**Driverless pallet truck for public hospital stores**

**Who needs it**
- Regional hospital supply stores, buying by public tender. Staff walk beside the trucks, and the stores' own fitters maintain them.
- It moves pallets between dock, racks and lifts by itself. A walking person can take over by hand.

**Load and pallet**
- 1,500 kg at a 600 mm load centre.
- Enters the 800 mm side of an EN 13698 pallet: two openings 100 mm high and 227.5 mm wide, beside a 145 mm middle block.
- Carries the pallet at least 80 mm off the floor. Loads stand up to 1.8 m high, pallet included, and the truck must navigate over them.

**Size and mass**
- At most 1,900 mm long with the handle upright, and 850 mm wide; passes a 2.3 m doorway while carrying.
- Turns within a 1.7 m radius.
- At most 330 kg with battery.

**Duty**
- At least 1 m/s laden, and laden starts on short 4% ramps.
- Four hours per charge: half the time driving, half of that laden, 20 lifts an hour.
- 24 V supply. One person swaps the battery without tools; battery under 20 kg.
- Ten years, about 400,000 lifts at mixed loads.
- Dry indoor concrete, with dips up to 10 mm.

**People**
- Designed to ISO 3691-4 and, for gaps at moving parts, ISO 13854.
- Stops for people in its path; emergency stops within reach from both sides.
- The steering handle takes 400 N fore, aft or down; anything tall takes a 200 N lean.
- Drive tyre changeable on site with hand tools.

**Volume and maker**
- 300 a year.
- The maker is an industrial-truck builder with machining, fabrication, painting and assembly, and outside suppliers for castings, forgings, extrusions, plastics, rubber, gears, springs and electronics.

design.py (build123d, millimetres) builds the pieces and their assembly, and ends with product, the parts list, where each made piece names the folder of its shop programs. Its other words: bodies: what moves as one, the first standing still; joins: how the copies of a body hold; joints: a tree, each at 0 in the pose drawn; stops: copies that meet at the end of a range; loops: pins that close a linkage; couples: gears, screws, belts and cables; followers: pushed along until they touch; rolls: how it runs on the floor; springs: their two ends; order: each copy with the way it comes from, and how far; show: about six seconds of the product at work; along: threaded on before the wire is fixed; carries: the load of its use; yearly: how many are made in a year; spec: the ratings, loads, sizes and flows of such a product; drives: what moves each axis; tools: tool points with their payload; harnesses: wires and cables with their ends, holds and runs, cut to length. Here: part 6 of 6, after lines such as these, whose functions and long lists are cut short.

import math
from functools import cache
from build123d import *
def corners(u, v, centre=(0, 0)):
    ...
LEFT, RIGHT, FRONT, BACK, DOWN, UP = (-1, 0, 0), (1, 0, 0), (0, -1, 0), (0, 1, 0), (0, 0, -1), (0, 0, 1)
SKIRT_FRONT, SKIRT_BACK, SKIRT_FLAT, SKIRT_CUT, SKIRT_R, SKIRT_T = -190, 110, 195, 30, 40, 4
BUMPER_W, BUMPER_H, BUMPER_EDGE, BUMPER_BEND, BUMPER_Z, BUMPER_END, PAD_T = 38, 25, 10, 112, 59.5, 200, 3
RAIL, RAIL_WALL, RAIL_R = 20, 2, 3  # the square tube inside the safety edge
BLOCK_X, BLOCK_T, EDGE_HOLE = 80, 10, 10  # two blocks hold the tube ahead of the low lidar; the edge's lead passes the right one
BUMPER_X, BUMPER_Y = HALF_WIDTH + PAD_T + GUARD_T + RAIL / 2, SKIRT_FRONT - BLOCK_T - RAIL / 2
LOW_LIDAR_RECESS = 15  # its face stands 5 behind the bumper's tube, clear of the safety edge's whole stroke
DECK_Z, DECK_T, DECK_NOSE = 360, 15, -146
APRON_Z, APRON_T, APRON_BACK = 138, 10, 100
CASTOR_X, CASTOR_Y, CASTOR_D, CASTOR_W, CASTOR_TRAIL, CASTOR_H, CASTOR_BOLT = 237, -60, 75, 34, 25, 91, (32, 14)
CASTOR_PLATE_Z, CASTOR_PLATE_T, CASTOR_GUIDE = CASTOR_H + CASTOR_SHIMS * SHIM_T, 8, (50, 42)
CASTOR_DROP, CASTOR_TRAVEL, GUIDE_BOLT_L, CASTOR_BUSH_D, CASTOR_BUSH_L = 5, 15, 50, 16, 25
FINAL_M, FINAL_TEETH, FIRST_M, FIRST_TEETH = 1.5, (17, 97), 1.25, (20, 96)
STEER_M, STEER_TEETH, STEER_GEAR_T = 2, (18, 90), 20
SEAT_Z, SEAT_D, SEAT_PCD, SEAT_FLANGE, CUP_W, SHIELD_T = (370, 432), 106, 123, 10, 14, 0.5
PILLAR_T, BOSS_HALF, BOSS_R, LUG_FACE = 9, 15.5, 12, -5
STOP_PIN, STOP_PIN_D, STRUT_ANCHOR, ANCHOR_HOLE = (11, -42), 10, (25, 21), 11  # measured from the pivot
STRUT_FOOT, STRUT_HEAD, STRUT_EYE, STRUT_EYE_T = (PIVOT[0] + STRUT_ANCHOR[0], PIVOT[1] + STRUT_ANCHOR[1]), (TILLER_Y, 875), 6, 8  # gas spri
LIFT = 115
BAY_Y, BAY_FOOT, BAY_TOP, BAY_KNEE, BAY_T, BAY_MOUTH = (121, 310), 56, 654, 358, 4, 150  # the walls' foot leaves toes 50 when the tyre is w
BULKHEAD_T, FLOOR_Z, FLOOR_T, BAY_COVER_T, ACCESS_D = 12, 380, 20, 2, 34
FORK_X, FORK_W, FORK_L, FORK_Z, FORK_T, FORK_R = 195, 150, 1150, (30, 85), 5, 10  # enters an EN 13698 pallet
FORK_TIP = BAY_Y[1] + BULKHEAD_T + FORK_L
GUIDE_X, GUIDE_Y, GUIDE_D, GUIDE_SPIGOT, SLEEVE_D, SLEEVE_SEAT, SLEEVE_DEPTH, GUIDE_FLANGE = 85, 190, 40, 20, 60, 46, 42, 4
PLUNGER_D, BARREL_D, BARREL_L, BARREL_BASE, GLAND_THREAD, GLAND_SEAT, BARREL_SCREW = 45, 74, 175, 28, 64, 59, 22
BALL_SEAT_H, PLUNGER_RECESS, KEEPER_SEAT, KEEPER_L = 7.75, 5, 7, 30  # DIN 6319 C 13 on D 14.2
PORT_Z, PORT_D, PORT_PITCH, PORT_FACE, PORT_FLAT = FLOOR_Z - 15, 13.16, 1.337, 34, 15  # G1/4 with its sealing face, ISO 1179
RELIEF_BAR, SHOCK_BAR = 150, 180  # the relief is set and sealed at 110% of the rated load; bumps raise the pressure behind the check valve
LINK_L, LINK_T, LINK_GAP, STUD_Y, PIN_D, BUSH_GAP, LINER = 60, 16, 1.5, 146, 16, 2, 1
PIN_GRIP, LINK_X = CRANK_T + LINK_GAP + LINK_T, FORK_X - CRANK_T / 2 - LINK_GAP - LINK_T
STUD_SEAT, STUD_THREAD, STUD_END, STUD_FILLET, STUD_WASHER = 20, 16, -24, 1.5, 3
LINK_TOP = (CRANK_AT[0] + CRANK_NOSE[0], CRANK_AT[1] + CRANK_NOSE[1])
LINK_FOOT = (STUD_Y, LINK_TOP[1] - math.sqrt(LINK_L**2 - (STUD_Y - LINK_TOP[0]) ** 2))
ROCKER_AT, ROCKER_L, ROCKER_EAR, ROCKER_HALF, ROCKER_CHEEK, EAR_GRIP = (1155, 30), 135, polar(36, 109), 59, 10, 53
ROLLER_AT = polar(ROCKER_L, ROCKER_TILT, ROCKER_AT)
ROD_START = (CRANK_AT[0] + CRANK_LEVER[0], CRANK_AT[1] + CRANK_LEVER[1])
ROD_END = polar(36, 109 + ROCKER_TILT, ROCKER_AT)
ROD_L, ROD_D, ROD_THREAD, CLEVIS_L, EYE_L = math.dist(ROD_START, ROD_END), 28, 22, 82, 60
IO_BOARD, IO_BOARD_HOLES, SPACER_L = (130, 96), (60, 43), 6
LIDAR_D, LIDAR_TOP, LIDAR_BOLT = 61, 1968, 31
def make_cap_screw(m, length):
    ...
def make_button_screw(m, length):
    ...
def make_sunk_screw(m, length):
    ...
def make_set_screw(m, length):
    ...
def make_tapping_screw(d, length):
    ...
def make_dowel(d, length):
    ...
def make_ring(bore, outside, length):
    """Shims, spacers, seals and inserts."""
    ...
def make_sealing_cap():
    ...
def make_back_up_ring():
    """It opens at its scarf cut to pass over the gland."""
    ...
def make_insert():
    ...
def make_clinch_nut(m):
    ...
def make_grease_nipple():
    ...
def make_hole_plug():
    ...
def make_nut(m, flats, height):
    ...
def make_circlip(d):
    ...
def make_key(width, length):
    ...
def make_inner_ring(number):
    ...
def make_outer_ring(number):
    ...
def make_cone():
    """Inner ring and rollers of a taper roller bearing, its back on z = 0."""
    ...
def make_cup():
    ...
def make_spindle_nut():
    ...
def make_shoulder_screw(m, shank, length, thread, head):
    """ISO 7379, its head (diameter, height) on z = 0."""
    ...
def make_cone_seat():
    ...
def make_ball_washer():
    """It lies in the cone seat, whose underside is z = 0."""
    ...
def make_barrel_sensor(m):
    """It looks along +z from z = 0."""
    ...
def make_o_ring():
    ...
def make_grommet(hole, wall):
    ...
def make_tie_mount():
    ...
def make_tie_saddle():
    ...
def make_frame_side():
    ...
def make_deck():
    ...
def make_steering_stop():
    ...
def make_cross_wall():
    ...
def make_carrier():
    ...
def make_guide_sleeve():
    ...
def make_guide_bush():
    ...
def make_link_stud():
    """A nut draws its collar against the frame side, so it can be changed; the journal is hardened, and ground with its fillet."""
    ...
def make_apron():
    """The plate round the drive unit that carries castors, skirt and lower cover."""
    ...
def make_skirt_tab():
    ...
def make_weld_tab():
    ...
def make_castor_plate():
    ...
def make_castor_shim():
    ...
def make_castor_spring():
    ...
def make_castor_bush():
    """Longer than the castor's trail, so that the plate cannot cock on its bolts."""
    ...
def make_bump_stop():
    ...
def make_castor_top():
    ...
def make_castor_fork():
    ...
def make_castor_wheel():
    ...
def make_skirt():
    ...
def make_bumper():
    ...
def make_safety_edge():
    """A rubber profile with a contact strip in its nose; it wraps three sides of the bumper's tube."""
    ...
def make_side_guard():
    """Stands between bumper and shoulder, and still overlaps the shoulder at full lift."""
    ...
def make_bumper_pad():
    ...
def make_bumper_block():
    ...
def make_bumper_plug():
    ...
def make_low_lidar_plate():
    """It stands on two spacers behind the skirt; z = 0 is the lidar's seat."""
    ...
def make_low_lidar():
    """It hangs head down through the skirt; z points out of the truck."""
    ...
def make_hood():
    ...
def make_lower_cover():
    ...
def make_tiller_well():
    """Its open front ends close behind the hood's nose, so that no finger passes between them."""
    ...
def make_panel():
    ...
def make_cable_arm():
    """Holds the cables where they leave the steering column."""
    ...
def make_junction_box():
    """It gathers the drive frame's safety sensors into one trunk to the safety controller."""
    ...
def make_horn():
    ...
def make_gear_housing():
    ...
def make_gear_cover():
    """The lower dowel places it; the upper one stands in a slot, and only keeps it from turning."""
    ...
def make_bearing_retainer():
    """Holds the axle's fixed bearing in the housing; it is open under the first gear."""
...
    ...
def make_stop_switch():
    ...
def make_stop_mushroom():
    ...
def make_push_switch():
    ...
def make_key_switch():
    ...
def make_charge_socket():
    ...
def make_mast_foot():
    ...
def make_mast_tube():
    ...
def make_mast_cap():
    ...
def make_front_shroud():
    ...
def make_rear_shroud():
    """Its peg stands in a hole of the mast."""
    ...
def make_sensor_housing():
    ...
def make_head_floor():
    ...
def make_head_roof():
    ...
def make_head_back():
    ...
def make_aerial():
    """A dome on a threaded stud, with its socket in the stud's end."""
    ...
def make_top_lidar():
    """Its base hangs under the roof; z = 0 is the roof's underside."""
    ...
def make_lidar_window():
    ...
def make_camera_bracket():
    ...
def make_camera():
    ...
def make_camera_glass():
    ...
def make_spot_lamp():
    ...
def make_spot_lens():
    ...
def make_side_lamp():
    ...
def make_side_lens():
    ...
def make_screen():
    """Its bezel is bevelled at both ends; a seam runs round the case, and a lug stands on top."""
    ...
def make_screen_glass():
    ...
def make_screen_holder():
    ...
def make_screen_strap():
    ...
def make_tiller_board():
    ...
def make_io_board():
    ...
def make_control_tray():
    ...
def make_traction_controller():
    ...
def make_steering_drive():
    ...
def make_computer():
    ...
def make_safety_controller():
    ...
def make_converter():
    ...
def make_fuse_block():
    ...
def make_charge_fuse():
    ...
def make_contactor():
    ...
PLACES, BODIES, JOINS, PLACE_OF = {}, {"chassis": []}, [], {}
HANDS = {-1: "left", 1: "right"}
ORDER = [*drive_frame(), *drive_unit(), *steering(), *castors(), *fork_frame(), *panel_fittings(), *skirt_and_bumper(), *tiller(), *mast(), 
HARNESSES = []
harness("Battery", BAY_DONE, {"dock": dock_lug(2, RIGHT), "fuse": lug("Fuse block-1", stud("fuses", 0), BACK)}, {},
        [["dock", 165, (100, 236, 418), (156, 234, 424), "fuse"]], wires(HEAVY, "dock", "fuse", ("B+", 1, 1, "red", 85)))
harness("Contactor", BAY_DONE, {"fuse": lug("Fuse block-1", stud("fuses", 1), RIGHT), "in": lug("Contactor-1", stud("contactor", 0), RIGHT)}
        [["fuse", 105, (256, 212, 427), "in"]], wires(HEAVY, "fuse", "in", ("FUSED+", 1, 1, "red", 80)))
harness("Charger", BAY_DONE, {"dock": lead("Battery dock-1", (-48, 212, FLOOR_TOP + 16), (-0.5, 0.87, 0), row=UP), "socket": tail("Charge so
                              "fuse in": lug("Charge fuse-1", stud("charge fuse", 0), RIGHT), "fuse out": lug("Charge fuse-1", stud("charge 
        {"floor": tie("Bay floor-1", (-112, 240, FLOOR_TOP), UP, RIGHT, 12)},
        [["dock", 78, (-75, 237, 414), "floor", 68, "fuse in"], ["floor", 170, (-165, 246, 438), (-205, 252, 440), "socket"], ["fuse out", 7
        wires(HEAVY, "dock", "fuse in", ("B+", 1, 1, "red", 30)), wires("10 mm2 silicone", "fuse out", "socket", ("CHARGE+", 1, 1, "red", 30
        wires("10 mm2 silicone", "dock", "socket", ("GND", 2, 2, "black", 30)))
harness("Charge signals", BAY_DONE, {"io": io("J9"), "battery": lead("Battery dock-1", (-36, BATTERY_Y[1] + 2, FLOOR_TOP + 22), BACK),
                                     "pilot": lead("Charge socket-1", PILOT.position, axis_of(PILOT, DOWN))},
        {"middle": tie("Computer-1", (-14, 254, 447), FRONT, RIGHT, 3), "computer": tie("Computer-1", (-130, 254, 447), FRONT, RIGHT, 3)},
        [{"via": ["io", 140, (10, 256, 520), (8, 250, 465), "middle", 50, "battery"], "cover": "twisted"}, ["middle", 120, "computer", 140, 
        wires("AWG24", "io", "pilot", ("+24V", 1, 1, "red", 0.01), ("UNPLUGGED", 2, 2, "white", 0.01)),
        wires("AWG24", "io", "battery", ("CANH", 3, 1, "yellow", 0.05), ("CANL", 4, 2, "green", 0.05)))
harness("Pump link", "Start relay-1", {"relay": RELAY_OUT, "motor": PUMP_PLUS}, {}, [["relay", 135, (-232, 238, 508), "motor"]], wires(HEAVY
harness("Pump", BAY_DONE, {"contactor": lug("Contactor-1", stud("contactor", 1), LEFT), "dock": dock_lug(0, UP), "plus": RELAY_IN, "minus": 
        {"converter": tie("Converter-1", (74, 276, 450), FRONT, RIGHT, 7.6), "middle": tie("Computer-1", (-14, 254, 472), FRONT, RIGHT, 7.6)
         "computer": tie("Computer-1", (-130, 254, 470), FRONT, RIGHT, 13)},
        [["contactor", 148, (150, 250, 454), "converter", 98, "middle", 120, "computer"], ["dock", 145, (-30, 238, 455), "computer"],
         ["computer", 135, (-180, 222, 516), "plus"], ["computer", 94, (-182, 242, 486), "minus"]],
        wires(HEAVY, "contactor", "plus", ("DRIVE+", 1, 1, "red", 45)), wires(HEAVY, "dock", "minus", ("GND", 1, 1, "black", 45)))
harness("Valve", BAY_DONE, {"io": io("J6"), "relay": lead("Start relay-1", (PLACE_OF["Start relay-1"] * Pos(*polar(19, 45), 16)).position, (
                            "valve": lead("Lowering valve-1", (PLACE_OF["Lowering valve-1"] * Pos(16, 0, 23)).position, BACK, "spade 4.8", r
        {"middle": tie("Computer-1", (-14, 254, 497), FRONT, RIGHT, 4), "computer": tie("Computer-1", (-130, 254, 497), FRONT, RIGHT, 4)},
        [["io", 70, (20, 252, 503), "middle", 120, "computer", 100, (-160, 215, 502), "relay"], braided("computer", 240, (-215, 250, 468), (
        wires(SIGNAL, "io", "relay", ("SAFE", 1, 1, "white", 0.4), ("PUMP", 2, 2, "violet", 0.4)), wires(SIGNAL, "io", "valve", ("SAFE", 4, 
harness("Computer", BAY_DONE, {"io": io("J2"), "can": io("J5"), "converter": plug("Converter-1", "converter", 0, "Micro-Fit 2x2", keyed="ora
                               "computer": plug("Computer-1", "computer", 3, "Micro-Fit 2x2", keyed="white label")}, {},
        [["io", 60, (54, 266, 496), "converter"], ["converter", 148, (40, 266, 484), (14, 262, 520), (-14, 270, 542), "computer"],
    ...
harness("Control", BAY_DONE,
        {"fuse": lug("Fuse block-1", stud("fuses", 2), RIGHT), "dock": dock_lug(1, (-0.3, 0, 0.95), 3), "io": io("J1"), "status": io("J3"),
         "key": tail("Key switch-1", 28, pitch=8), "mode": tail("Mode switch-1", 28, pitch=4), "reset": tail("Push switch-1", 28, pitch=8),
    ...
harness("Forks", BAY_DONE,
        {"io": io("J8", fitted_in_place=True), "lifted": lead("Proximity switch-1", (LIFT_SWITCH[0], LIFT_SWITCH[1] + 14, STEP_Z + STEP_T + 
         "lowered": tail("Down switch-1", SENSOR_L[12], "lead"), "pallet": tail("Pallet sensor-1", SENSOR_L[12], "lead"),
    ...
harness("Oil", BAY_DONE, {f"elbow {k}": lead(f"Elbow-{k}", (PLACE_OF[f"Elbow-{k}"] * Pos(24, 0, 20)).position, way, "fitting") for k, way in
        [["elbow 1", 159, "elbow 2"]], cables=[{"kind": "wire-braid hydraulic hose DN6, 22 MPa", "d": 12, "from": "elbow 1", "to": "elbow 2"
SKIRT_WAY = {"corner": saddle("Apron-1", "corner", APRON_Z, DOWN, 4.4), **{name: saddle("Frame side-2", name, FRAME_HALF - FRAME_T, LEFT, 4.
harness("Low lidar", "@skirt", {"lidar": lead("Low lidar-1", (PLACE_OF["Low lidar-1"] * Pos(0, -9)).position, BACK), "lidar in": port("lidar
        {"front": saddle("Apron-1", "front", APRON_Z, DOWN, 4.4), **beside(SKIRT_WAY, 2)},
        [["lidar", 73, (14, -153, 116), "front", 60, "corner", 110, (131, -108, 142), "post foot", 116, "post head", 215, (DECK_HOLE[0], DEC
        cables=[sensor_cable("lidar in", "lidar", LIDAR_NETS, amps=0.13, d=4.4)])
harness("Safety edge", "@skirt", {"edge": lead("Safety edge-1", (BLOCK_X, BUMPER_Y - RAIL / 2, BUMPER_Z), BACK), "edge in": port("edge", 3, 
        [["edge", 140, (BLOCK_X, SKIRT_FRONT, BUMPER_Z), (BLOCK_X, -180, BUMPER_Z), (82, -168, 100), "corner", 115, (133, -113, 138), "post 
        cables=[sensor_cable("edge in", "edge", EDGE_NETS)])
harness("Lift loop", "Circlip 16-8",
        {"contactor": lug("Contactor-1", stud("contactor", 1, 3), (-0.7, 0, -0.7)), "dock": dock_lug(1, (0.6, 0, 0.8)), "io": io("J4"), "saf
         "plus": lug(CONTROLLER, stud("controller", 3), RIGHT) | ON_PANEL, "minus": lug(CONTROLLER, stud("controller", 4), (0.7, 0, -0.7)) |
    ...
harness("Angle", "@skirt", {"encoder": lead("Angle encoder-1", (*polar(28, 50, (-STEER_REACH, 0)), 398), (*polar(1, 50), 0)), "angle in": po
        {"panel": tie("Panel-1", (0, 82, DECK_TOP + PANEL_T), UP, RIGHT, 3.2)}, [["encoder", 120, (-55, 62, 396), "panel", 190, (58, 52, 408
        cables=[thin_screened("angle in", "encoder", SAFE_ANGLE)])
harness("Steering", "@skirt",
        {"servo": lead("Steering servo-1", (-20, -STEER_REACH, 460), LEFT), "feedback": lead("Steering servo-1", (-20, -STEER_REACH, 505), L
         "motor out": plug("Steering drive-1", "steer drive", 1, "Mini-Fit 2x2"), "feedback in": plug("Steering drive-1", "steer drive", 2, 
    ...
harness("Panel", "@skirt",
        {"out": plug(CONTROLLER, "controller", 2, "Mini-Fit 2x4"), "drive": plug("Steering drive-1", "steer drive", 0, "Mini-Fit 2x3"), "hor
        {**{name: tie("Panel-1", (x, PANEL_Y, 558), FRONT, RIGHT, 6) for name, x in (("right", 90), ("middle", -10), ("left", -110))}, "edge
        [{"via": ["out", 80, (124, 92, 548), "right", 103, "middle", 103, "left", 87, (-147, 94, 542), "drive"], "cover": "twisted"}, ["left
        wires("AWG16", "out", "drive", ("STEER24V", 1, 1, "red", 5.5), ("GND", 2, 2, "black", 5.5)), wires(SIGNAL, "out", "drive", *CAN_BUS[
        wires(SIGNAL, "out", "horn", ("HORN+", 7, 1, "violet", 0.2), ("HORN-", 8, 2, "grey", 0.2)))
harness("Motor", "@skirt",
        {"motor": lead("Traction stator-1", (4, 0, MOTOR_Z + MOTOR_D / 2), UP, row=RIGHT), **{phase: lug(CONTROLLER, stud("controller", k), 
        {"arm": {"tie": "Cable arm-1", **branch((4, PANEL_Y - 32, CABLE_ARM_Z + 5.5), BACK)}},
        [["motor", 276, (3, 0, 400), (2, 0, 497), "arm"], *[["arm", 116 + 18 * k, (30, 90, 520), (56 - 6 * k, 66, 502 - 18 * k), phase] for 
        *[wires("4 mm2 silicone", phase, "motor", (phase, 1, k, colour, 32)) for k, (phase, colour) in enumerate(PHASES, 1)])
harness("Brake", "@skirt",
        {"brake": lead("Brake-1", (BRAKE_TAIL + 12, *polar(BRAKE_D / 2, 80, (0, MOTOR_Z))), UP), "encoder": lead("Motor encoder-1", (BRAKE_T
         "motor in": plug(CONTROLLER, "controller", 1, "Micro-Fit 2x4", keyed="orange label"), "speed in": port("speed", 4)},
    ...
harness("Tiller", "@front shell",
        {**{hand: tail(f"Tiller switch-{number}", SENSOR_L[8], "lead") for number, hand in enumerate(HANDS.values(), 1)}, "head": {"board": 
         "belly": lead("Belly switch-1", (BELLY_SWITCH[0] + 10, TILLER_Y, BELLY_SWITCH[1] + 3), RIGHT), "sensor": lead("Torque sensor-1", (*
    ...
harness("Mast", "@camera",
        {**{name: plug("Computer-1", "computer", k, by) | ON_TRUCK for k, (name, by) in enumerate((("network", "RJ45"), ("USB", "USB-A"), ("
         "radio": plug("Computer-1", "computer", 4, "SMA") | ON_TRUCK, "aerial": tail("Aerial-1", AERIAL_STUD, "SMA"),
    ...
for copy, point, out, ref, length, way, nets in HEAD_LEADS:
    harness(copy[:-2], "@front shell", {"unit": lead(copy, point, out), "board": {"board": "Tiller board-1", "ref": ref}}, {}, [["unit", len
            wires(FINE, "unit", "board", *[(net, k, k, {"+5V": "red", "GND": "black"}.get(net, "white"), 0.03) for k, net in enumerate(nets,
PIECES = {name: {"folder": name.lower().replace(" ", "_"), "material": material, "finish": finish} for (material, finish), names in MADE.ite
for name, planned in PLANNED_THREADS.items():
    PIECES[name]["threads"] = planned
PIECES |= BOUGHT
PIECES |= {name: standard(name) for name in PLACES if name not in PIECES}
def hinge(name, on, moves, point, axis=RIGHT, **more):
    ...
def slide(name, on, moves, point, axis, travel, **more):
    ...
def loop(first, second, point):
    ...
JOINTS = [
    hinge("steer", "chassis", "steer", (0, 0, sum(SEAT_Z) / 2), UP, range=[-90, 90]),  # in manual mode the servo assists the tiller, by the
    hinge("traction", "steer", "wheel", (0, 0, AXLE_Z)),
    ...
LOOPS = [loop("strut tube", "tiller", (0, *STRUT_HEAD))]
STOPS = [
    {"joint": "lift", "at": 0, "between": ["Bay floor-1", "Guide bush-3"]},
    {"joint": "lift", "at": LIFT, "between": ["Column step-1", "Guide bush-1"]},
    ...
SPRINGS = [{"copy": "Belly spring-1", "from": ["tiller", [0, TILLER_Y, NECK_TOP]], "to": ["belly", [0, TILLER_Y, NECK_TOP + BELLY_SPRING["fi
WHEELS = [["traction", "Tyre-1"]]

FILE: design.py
for number, (side, hand) in enumerate(HANDS.items(), 1):
    castor = (side * CASTOR_X, CASTOR_Y)
    JOINTS += [
        hinge(f"{hand} link", "chassis", f"{hand} link", (side * (LINK_X + LINK_T / 2), *LINK_FOOT)),
        hinge(f"{hand} rod", "crank", f"{hand} rod", (side * FORK_X, *ROD_START)),
        hinge(f"{hand} arm", "forks", f"{hand} arm", (side * FORK_X, *ROCKER_AT)),
        hinge(f"{hand} roller", f"{hand} arm", f"{hand} roller", (side * FORK_X, *ROLLER_AT)),
        slide(f"{hand} castor", "chassis", f"{hand} castor", (*castor, CASTOR_H), UP, (-CASTOR_DROP, CASTOR_TRAVEL)),
        hinge(f"{hand} swivel", f"{hand} castor", f"{hand} swivel", (*castor, CASTOR_H - 10), UP),
        hinge(f"{hand} castor wheel", f"{hand} swivel", f"{hand} castor wheel", (castor[0], CASTOR_Y - CASTOR_TRAIL, CASTOR_D / 2)),
    ]
    LOOPS += [loop(f"{hand} link", "crank", (side * (LINK_X + LINK_T / 2), *LINK_TOP)), loop(f"{hand} rod", f"{hand} arm", (side * FORK_X, *ROD_END))]
    STOPS += [{"joint": f"{hand} castor", "at": -CASTOR_DROP, "between": [f"Castor bush-{4 * number}", f"Guide bolt-{4 * number}"]},
              {"joint": f"{hand} castor", "at": CASTOR_TRAVEL, "between": [f"Castor plate-{number}", f"Bump stop-{number}"]}]
    SPRINGS += [{"copy": f"Castor spring-{k}", "from": [f"{hand} castor", [x, y, CASTOR_PLATE_Z + CASTOR_PLATE_T]], "to": ["chassis", [x, y, APRON_Z]]}
                for k, (x, y) in enumerate(corners(*CASTOR_GUIDE, castor), 4 * number - 3)]
    WHEELS += [[f"{hand} roller", f"Roller tread-{number}"], [f"{hand} castor wheel", f"Castor wheel-{number}"]]


def copies(piece, shape):
    return [place * shape for place in PLACES[piece]]


if __name__ == "__main__":
    assembly = Compound(children=[
        *copies("Deck", make_deck()),  # Deck
        *copies("Frame side", make_frame_side()),  # Frame side
        *copies("Cross wall", make_cross_wall()),  # Cross wall
        *copies("Carrier", make_carrier()),  # Carrier
        *copies("Guide sleeve", make_guide_sleeve()),  # Guide sleeve
        *copies("Apron", make_apron()),  # Apron
        *copies("Link stud", make_link_stud()),  # Link stud
        *copies("Washer M16", make_ring(17, 30, STUD_WASHER)),  # Washer M16
        *copies("Stud nut", make_nut(STUD_THREAD, 24, 8)),  # Stud nut
        *copies("Deck grommet", make_grommet(20, DECK_T)),  # Deck grommet
        *copies("Junction box", make_junction_box()),  # Junction box
        *copies("Skirt tab", make_skirt_tab()),  # Skirt tab
        *copies("Weld tab", make_weld_tab()),  # Weld tab
        *copies("Steering stop", make_steering_stop()),  # Steering stop
        *copies("Guide bush", make_guide_bush()),  # Guide bush
        *copies("Grease nipple", make_grease_nipple()),  # Grease nipple
        *copies("Gear housing", make_gear_housing()),  # Gear housing
        *copies("Yoke leg", make_yoke_leg()),  # Yoke leg
        *copies("Gear cover", make_gear_cover()),  # Gear cover
        *copies("Axle", make_axle()),  # Axle
        *copies("Layshaft", make_layshaft()),  # Layshaft
        *copies("Wheel hub", make_wheel_hub()),  # Wheel hub
        *copies("Wheel rim", make_wheel_rim()),  # Wheel rim
        *copies("Bearing retainer", make_bearing_retainer()),  # Bearing retainer
        *copies("Cap screw M10x140", make_cap_screw(10, 140)),  # Cap screw M10x140
        *copies("Traction rotor", make_traction_rotor()),  # Traction rotor
        *copies("Spindle", make_spindle()),  # Spindle
        *copies("Tyre", make_tyre()),  # Tyre
        *copies("Key 8x50", make_key(8, 50)),  # Key 8x50
        *copies("Circlip 30", make_circlip(30)),  # Circlip 30
        *copies("Key 6x14", make_key(6, 14)),  # Key 6x14
        *copies("First gear", make_first_gear()),  # First gear
        *copies("Traction stator", make_traction_stator()),  # Traction stator
        *copies("Motor pinion", make_motor_pinion()),  # Motor pinion
        *copies("Brake disc", make_brake_disc()),  # Brake disc
        *copies("Brake", make_brake()),  # Brake
        *copies("Cap screw M4x40", make_cap_screw(4, 40)),  # Cap screw M4x40
        *copies("Encoder magnet", make_magnet()),  # Encoder magnet
        *copies("Motor encoder", make_motor_encoder()),  # Motor encoder
        *copies("Cap screw M3x16", make_cap_screw(3, 16)),  # Cap screw M3x16
        *copies("Steering gear", make_steering_gear()),  # Steering gear
        *copies("Sunk screw M10x30", make_sunk_screw(10, 30)),  # Sunk screw M10x30
        *copies("Bearing 32912 inner", make_cone()),  # Bearing 32912 inner
        *copies("Bearing 32912 outer", make_cup()),  # Bearing 32912 outer
        *copies("Bearing shield", make_ring(60.2, 84, SHIELD_T)),  # Bearing shield
        *copies("Spindle nut", make_spindle_nut()),  # Spindle nut
        *copies("Sealing cap", make_sealing_cap()),  # Sealing cap
        *copies("Axle seal", make_ring(30, 40, 4)),  # Axle seal
        *copies("Sunk screw M6x25", make_sunk_screw(6, 25)),  # Sunk screw M6x25
        *copies("Bearing 6005 inner", make_inner_ring("6005")),  # Bearing 6005 inner
        *copies("Bearing 6005 outer", make_outer_ring("6005")),  # Bearing 6005 outer
        *copies("Bearing 6002 inner", make_inner_ring("6002")),  # Bearing 6002 inner
        *copies("Bearing 6002 outer", make_outer_ring("6002")),  # Bearing 6002 outer
        *copies("Key 8x32", make_key(8, 32)),  # Key 8x32
        *copies("Final gear", make_final_gear()),  # Final gear
        *copies("Circlip 25", make_circlip(25)),  # Circlip 25
        *copies("Dowel 4x16", make_dowel(4, 16)),  # Dowel 4x16
        *copies("Sunk screw M4x20", make_sunk_screw(4, 20)),  # Sunk screw M4x20
        *copies("Sunk screw M10x35", make_sunk_screw(10, 35)),  # Sunk screw M10x35
        *copies("Bearing seat", make_bearing_seat()),  # Bearing seat
        *copies("Cap screw M8x25", make_cap_screw(8, 25)),  # Cap screw M8x25
        *copies("Steering column", make_steering_column()),  # Steering column
        *copies("Cap screw M8x20", make_cap_screw(8, 20)),  # Cap screw M8x20
        *copies("Steering servo", make_steering_servo()),  # Steering servo
        *copies("Steering servo shaft", make_output_shaft()),  # Steering servo shaft
        *copies("Steering pinion", make_steering_pinion()),  # Steering pinion
        *copies("Set screw M5x6", make_set_screw(5, 6)),  # Set screw M5x6
        *copies("Cap screw M5x20", make_cap_screw(5, 20)),  # Cap screw M5x20
        *copies("Angle encoder", make_angle_encoder()),  # Angle encoder
        *copies("Angle encoder shaft", make_output_shaft()),  # Angle encoder shaft
        *copies("Castor top", make_castor_top()),  # Castor top
        *copies("Castor fork", make_castor_fork()),  # Castor fork
        *copies("Castor wheel", make_castor_wheel()),  # Castor wheel
        *copies("Castor plate", make_castor_plate()),  # Castor plate
        *copies("Castor shim", make_castor_shim()),  # Castor shim
        *copies("Button screw M6x10", make_button_screw(6, 10)),  # Button screw M6x10
        *copies("Castor spring", make_castor_spring()),  # Castor spring
        *copies("Bump stop", make_bump_stop()),  # Bump stop
        *copies("Guide bolt", make_shoulder_screw(8, 10, GUIDE_BOLT_L, 13, (16, 7))),  # Guide bolt
        *copies("Castor bush", make_castor_bush()),  # Castor bush
        *copies("Crank tube", make_crank_tube()),  # Crank tube
        *copies("Bell crank", make_bell_crank()),  # Bell crank
        *copies("Crank bush", make_crank_bush()),  # Crank bush
        *copies("Plain bush", make_plain_bush()),  # Plain bush
        *copies("Crank shaft", make_crank_shaft()),  # Crank shaft
        *copies("Hole plug", make_hole_plug()),  # Hole plug
        *copies("Roller arm", make_roller_arm()),  # Roller arm
        *copies("Roller axle", make_roller_axle()),  # Roller axle
        *copies("Roller core", make_roller_core()),  # Roller core
        *copies("Push rod", make_push_rod()),  # Push rod
        *copies("Arm shaft", make_arm_shaft()),  # Arm shaft
        *copies("Rod pin", make_rod_pin()),  # Rod pin
        *copies("Crank pin", make_crank_pin()),  # Crank pin
        *copies("Rod eye", make_rod_eye()),  # Rod eye
        *copies("Roller tread", make_roller_tread()),  # Roller tread
        *copies("Bearing 6204 inner", make_inner_ring("6204")),  # Bearing 6204 inner
        *copies("Bearing 6204 outer", make_outer_ring("6204")),  # Bearing 6204 outer
        *copies("Lock nut", make_nut(ROD_THREAD, 32, 10)),  # Lock nut
        *copies("Clevis", make_clevis()),  # Clevis
        *copies("Arm bush", make_arm_bush()),  # Arm bush
        *copies("Roller shim", make_ring(20, 28, 1.5)),  # Roller shim
        *copies("Spring pin", make_ring(3, 5, 32)),  # Spring pin
        *copies("Circlip 16", make_circlip(16)),  # Circlip 16
        *copies("Shaft pin", make_ring(2.4, 4, 32)),  # Shaft pin
        *copies("Roller spacer", make_roller_spacer()),  # Roller spacer
        *copies("Cap screw M6x30", make_cap_screw(6, 30)),  # Cap screw M6x30
        *copies("Gland", make_gland()),  # Gland
        *copies("Rod seal", make_ring(PLUNGER_D - 1.2, PLUNGER_D + 8, 5.6)),  # Rod seal
        *copies("Wiper", make_ring(PLUNGER_D - 0.2, PLUNGER_D + 8, 3.8)),  # Wiper
        *copies("O-ring", make_o_ring()),  # O-ring
        *copies("Back-up ring", make_back_up_ring()),  # Back-up ring
        *copies("Barrel", make_barrel()),  # Barrel
        *copies("Plunger", make_plunger()),  # Plunger
        *copies("Ball washer", make_ball_washer()),  # Ball washer
        *copies("Cone seat", make_cone_seat()),  # Cone seat

        *copies("Plunger keeper", make_shoulder_screw(10, 12, KEEPER_L, 16, (18, 9))),  # Plunger keeper
        *copies("Elbow", make_elbow()),  # Elbow
        *copies("Power pack", make_power_pack()),  # Power pack
        *copies("Lowering valve", make_lowering_valve()),  # Lowering valve
        *copies("Start relay", make_start_relay()),  # Start relay
        *copies("Cap screw M4x8", make_cap_screw(4, 8)),  # Cap screw M4x8
        *copies("Bulkhead", make_bulkhead()),  # Bulkhead
        *copies("Fork", make_fork()),  # Fork
        *copies("Left tip cheek", make_left_tip_cheek()),  # Left tip cheek
        *copies("Right tip cheek", make_right_tip_cheek()),  # Right tip cheek
        *copies("Crank hanger", make_crank_hanger()),  # Crank hanger
        *copies("Fork stiffener", make_fork_stiffener()),  # Fork stiffener
        *copies("Fork conduit", make_fork_conduit()),  # Fork conduit
        *copies("Conduit bush", make_conduit_bush()),  # Conduit bush
        *copies("Bay floor", make_bay_floor()),  # Bay floor
        *copies("Column step", make_column_step()),  # Column step
        *copies("Mast bridge", make_mast_bridge()),  # Mast bridge
        *copies("Left shoulder", make_left_shoulder()),  # Left shoulder
        *copies("Right shoulder", make_right_shoulder()),  # Right shoulder
        *copies("Sunk screw M8x30", make_sunk_screw(8, 30)),  # Sunk screw M8x30
        *copies("Tip sensor", make_tip_sensor()),  # Tip sensor
        *copies("Sunk screw M4x10", make_sunk_screw(4, 10)),  # Sunk screw M4x10
        *copies("Proximity switch", make_proximity_switch()),  # Proximity switch
        *copies("Down switch", make_barrel_sensor(12)),  # Down switch
        *copies("Pallet sensor", make_barrel_sensor(12)),  # Pallet sensor
        *copies("Sensor nut M12", make_nut(12, 17, 4)),  # Sensor nut M12
        *copies("Tiller switch", make_barrel_sensor(8)),  # Tiller switch
        *copies("Sensor nut M8", make_nut(8, 13, 4)),  # Sensor nut M8
        *copies("Sunk screw M3x12", make_sunk_screw(3, 12)),  # Sunk screw M3x12
        *copies("Floor grommet", make_grommet(30, FLOOR_T)),  # Floor grommet
        *copies("Small grommet", make_grommet(20, FLOOR_T)),  # Small grommet
        *copies("Control tray", make_control_tray()),  # Control tray
        *copies("Computer", make_computer()),  # Computer
        *copies("Safety controller", make_safety_controller()),  # Safety controller
        *copies("Converter", make_converter()),  # Converter
        *copies("Contactor", make_contactor()),  # Contactor
        *copies("Board spacer", make_ring(3.2, 6, SPACER_L)),  # Board spacer
        *copies("IO board", make_io_board()),  # IO board
        *copies("Cap screw M3x12", make_cap_screw(3, 12)),  # Cap screw M3x12
        *copies("Fuse block", make_fuse_block()),  # Fuse block
        *copies("Charge fuse", make_charge_fuse()),  # Charge fuse
        *copies("Battery dock", make_battery_dock()),  # Battery dock
        *copies("Stop switch", make_stop_switch()),  # Stop switch
        *copies("Stop mushroom", make_stop_mushroom()),  # Stop mushroom
        *copies("Key switch", make_key_switch()),  # Key switch
        *copies("Mode switch", make_key_switch()),  # Mode switch
        *copies("Push switch", make_push_switch()),  # Push switch
        *copies("Panel nut", make_nut(22, 26, 5)),  # Panel nut
        *copies("Charge socket", make_charge_socket()),  # Charge socket
        *copies("Cap screw M4x10", make_cap_screw(4, 10)),  # Cap screw M4x10
        *copies("Link", make_link()),  # Link
        *copies("Flanged bush", make_flanged_bush()),  # Flanged bush
        *copies("Guide column", make_guide_column()),  # Guide column
        *copies("Column washer", make_ring(10.5, 28, 4)),  # Column washer
        *copies("Button screw M10x30", make_button_screw(10, 30)),  # Button screw M10x30
        *copies("Circlip 40", make_circlip(40)),  # Circlip 40
        *copies("Panel", make_panel()),  # Panel
        *copies("Clinch nut M6", make_clinch_nut(6)),  # Clinch nut M6
        *copies("Cable arm", make_cable_arm()),  # Cable arm
        *copies("Button screw M6x16", make_button_screw(6, 16)),  # Button screw M6x16
        *copies("Traction controller", make_traction_controller()),  # Traction controller
        *copies("Steering drive", make_steering_drive()),  # Steering drive
        *copies("Horn", make_horn()),  # Horn
        *copies("Skirt", make_skirt()),  # Skirt
        *copies("Bumper", make_bumper()),  # Bumper
        *copies("Safety edge", make_safety_edge()),  # Safety edge
        *copies("Side guard", make_side_guard()),  # Side guard
        *copies("Bumper pad", make_bumper_pad()),  # Bumper pad
        *copies("Bumper block", make_bumper_block()),  # Bumper block
        *copies("Bumper plug", make_bumper_plug()),  # Bumper plug
        *copies("Low lidar plate", make_low_lidar_plate()),  # Low lidar plate
        *copies("Edge grommet", make_grommet(EDGE_HOLE, RAIL_WALL + BLOCK_T + SKIRT_T)),  # Edge grommet
        *copies("Lidar spacer", make_ring(4.3, 10, LOW_LIDAR_RECESS)),  # Lidar spacer
        *copies("Black screw M4x25", make_button_screw(4, 25)),  # Black screw M4x25
        *copies("Black screw M4x8", make_button_screw(4, 8)),  # Black screw M4x8
        *copies("Low lidar", make_low_lidar()),  # Low lidar
        *copies("Cap screw M3x8", make_cap_screw(3, 8)),  # Cap screw M3x8
        *copies("Black screw M6x12", make_button_screw(6, 12)),  # Black screw M6x12
        *copies("Tiller foot", make_tiller_foot()),  # Tiller foot
        *copies("Tiller arm", make_tiller_arm()),  # Tiller arm
        *copies("Pivot cam", make_pivot_cam()),  # Pivot cam
        *copies("Left knuckle", make_left_knuckle()),  # Left knuckle
        *copies("Right knuckle", make_right_knuckle()),  # Right knuckle
        *copies("Pivot bush", make_pivot_bush()),  # Pivot bush
        *copies("Dowel 10x26", make_dowel(STOP_PIN_D, 26)),  # Dowel 10x26
        *copies("Strut screw", make_shoulder_screw(5, STRUT_EYE, -2 * LUG_FACE, 9.5, (10, 4.5))),  # Strut screw
        *copies("Switch bracket", make_switch_bracket()),  # Switch bracket
        *copies("Torque sensor", make_torque_sensor()),  # Torque sensor
        *copies("Cap screw M6x16", make_cap_screw(6, 16)),  # Cap screw M6x16
        *copies("Strut rod", make_strut_rod()),  # Strut rod
        *copies("Strut tube", make_strut_tube()),  # Strut tube
        *copies("Front shell", make_front_shell()),  # Front shell
        *copies("Rear shell", make_rear_shell()),  # Rear shell
        *copies("Gauge", make_gauge()),  # Gauge
        *copies("Gauge window", make_gauge_window()),  # Gauge window
        *copies("Tiller well", make_tiller_well()),  # Tiller well
        *copies("Clinch nut M5", make_clinch_nut(5)),  # Clinch nut M5
        *copies("Tiller pin", make_tiller_pin()),  # Tiller pin
        *copies("Strut spacer", make_strut_spacer()),  # Strut spacer
        *copies("Hardened dowel", make_dowel(6, 70)),  # Hardened dowel
        *copies("Cowl", make_cowl()),  # Cowl
        *copies("Cowl tab", make_cowl_tab()),  # Cowl tab
        *copies("Button screw M5x8", make_button_screw(5, 8)),  # Button screw M5x8
        *copies("Tiller board", make_tiller_board()),  # Tiller board
        *copies("Tapping screw 2.9x9.5", make_tapping_screw(2.9, 9.5)),  # Tapping screw 2.9x9.5
        *copies("Throttle sensor", make_throttle_sensor()),  # Throttle sensor
        *copies("Throttle shaft", make_throttle_shaft()),  # Throttle shaft
        *copies("Belly switch", make_belly_switch()),  # Belly switch
        *copies("Switch plunger", make_switch_plunger()),  # Switch plunger
        *copies("Tapping screw 2.2x13", make_tapping_screw(2.2, 13)),  # Tapping screw 2.2x13
        *copies("Belly button", make_belly_button()),  # Belly button
        *copies("Belly spring", make_belly_spring()),  # Belly spring
        *copies("Sunk screw M5x20", make_sunk_screw(5, 20)),  # Sunk screw M5x20
        *copies("Keypad", make_keypad()),  # Keypad
        *copies("Sunk screw M5x16", make_sunk_screw(5, 16)),  # Sunk screw M5x16
        *copies("Tapping screw 3.5x13", make_tapping_screw(3.5, 13)),  # Tapping screw 3.5x13
        *copies("Belly pin", make_belly_pin()),  # Belly pin
        *copies("Centre panel", make_centre_panel()),  # Centre panel
        *copies("Throttle wing", make_throttle_wing()),  # Throttle wing
        *copies("Button screw M3x8", make_button_screw(3, 8)),  # Button screw M3x8
        *copies("Mast tube", make_mast_tube()),  # Mast tube
        *copies("Sensor housing", make_sensor_housing()),  # Sensor housing
        *copies("Screen holder", make_screen_holder()),  # Screen holder
        *copies("Head floor", make_head_floor()),  # Head floor
        *copies("Head roof", make_head_roof()),  # Head roof
        *copies("Clinch nut M4", make_clinch_nut(4)),  # Clinch nut M4
        *copies("Camera bracket", make_camera_bracket()),  # Camera bracket
        *copies("Camera", make_camera()),  # Camera
        *copies("Camera glass", make_camera_glass()),  # Camera glass
        *copies("Button screw M3x6", make_button_screw(3, 6)),  # Button screw M3x6
        *copies("Insert", make_insert()),  # Insert
        *copies("Screen", make_screen()),  # Screen
        *copies("Screen glass", make_screen_glass()),  # Screen glass
        *copies("Mast foot", make_mast_foot()),  # Mast foot
        *copies("Mast cap", make_mast_cap()),  # Mast cap
        *copies("Front shroud", make_front_shroud()),  # Front shroud
        *copies("Rear shroud", make_rear_shroud()),  # Rear shroud
        *copies("Cap screw M5x12", make_cap_screw(5, 12)),  # Cap screw M5x12
        *copies("Top lidar", make_top_lidar()),  # Top lidar
        *copies("Lidar window", make_lidar_window()),  # Lidar window
        *copies("Side lamp", make_side_lamp()),  # Side lamp
        *copies("Side lens", make_side_lens()),  # Side lens
        *copies("Spot lamp", make_spot_lamp()),  # Spot lamp
        *copies("Spot lens", make_spot_lens()),  # Spot lens
        *copies("Black screw M4x6", make_button_screw(4, 6)),  # Black screw M4x6
        *copies("Screen strap", make_screen_strap()),  # Screen strap
        *copies("Black screw M5x10", make_button_screw(5, 10)),  # Black screw M5x10
        *copies("Sunk screw M10x20", make_sunk_screw(10, 20)),  # Sunk screw M10x20
        *copies("Head back", make_head_back()),  # Head back
        *copies("Aerial", make_aerial()),  # Aerial
        *copies("Foot cap", make_foot_cap()),  # Foot cap
        *copies("Bay cover", make_bay_cover()),  # Bay cover
        *copies("Lower cover", make_lower_cover()),  # Lower cover
        *copies("Washer M6", make_ring(6.4, 12, 1.6)),  # Washer M6
        *copies("Button screw M6x12", make_button_screw(6, 12)),  # Button screw M6x12
        *copies("Hood", make_hood()),  # Hood
        *copies("Battery", make_battery()),  # Battery
        *copies("Tie mount", make_tie_mount()),  # Tie mount
        *copies("Tie saddle", make_tie_saddle()),  # Tie saddle
        *copies("Button screw M4x10", make_button_screw(4, 10)),  # Button screw M4x10
    ])

product = {
    "name": "Autonomous pallet truck 1500 kg",
    "yearly": 300,
    "pieces": PIECES,
    "bodies": BODIES,
    "joins": JOINS,  # every screw in metal is set with medium threadlocker
    "joints": JOINTS,
    "loops": LOOPS,
    "stops": STOPS,
    "springs": SPRINGS,
    "couples": [
        {"follows": "layshaft", "drive": "traction", "ratio": -FINAL_TEETH[1] / FINAL_TEETH[0], "between": ["Layshaft-1", "Final gear-1"]},
        {"follows": "rotor", "drive": "layshaft", "ratio": -FIRST_TEETH[1] / FIRST_TEETH[0], "between": ["Motor pinion-1", "First gear-1"]},
        {"follows": "servo pinion", "drive": "steer", "ratio": -STEER_TEETH[1] / STEER_TEETH[0], "between": ["Steering pinion-1", "Steering gear-1"]},
        {"follows": "encoder pinion", "drive": "steer", "ratio": -STEER_TEETH[1] / STEER_TEETH[0], "between": ["Steering pinion-2", "Steering gear-1"]},
    ],
    "followers": [{"joint": "belly switch", "between": ["Switch plunger-1", "Belly button-1"], "toward": -1}],
    "rolls": {"along": list(BACK), "wheels": WHEELS},
    "drives": [
        {"joint": "traction", "by": ["Traction stator-1", "Traction rotor-1"], "rated": 64, "peak": 160, "speed": 635, "brake": True},  # 2.5 and 6.25 N m x 27.4 x 0.94; 1.16 m/s at full load
        {"joint": "steer", "by": ["Steering servo-1", "Steering servo shaft-1"], "rated": 68, "peak": 150, "speed": 72},  # 0.32 N m x 250
        {"joint": "lift", "by": ["Plunger-1", "Barrel-1"], "rated": 22200, "peak": 23800, "speed": 24, "brake": True},  # 14 and 15 MPa; its brake is the check valve
    ],
    "tools": [{"on": "Fork-1", "at": [0, BAY_Y[1] + BULKHEAD_T + 600, FORK_Z[1]], "payload_kg": 1500}],
    "carries": [{"on": ["Fork-1", "Fork-2"], "newtons": 14700}],
    "harnesses": HARNESSES,
    "order": ORDER,
    "show": [
        {"move": {"roll": 600}, "light": True, "seconds": 1.2},
        {"move": {"lift": LIFT}, "seconds": 1.5},
        {"move": {"roll": 0}, "seconds": 1.2},
        {"move": {"tiller": 60, "throttle": 25}, "seconds": 0.8},
        {"move": {"steer": 80}, "seconds": 1.2},
        {"move": {"steer": -45}, "seconds": 1.8},
        {"move": {"steer": 0, "lift": 0, "tiller": 0, "throttle": 0}, "seconds": 1.5},
    ],
    "spec": {
        "size": [2 * (BUMPER_X + BUMPER_W) - RAIL, FORK_TIP - BUMPER_Y + BUMPER_W - RAIL / 2, LIDAR_TOP],
        "grams": 290000,
        "volts": 24,
        "loads": [{"in": "Barrel-1", "bar": SHOCK_BAR}, {"joint": "tiller", "newtons": 400}],
        "flows": [{"of": "oil", "bar": RELIEF_BAR, "in": [0, GUIDE_Y + PORT_FACE, PORT_Z], "out": [0, GUIDE_Y, FLOOR_Z - BARREL_BASE + 3], "bore": 4}],
    },
}
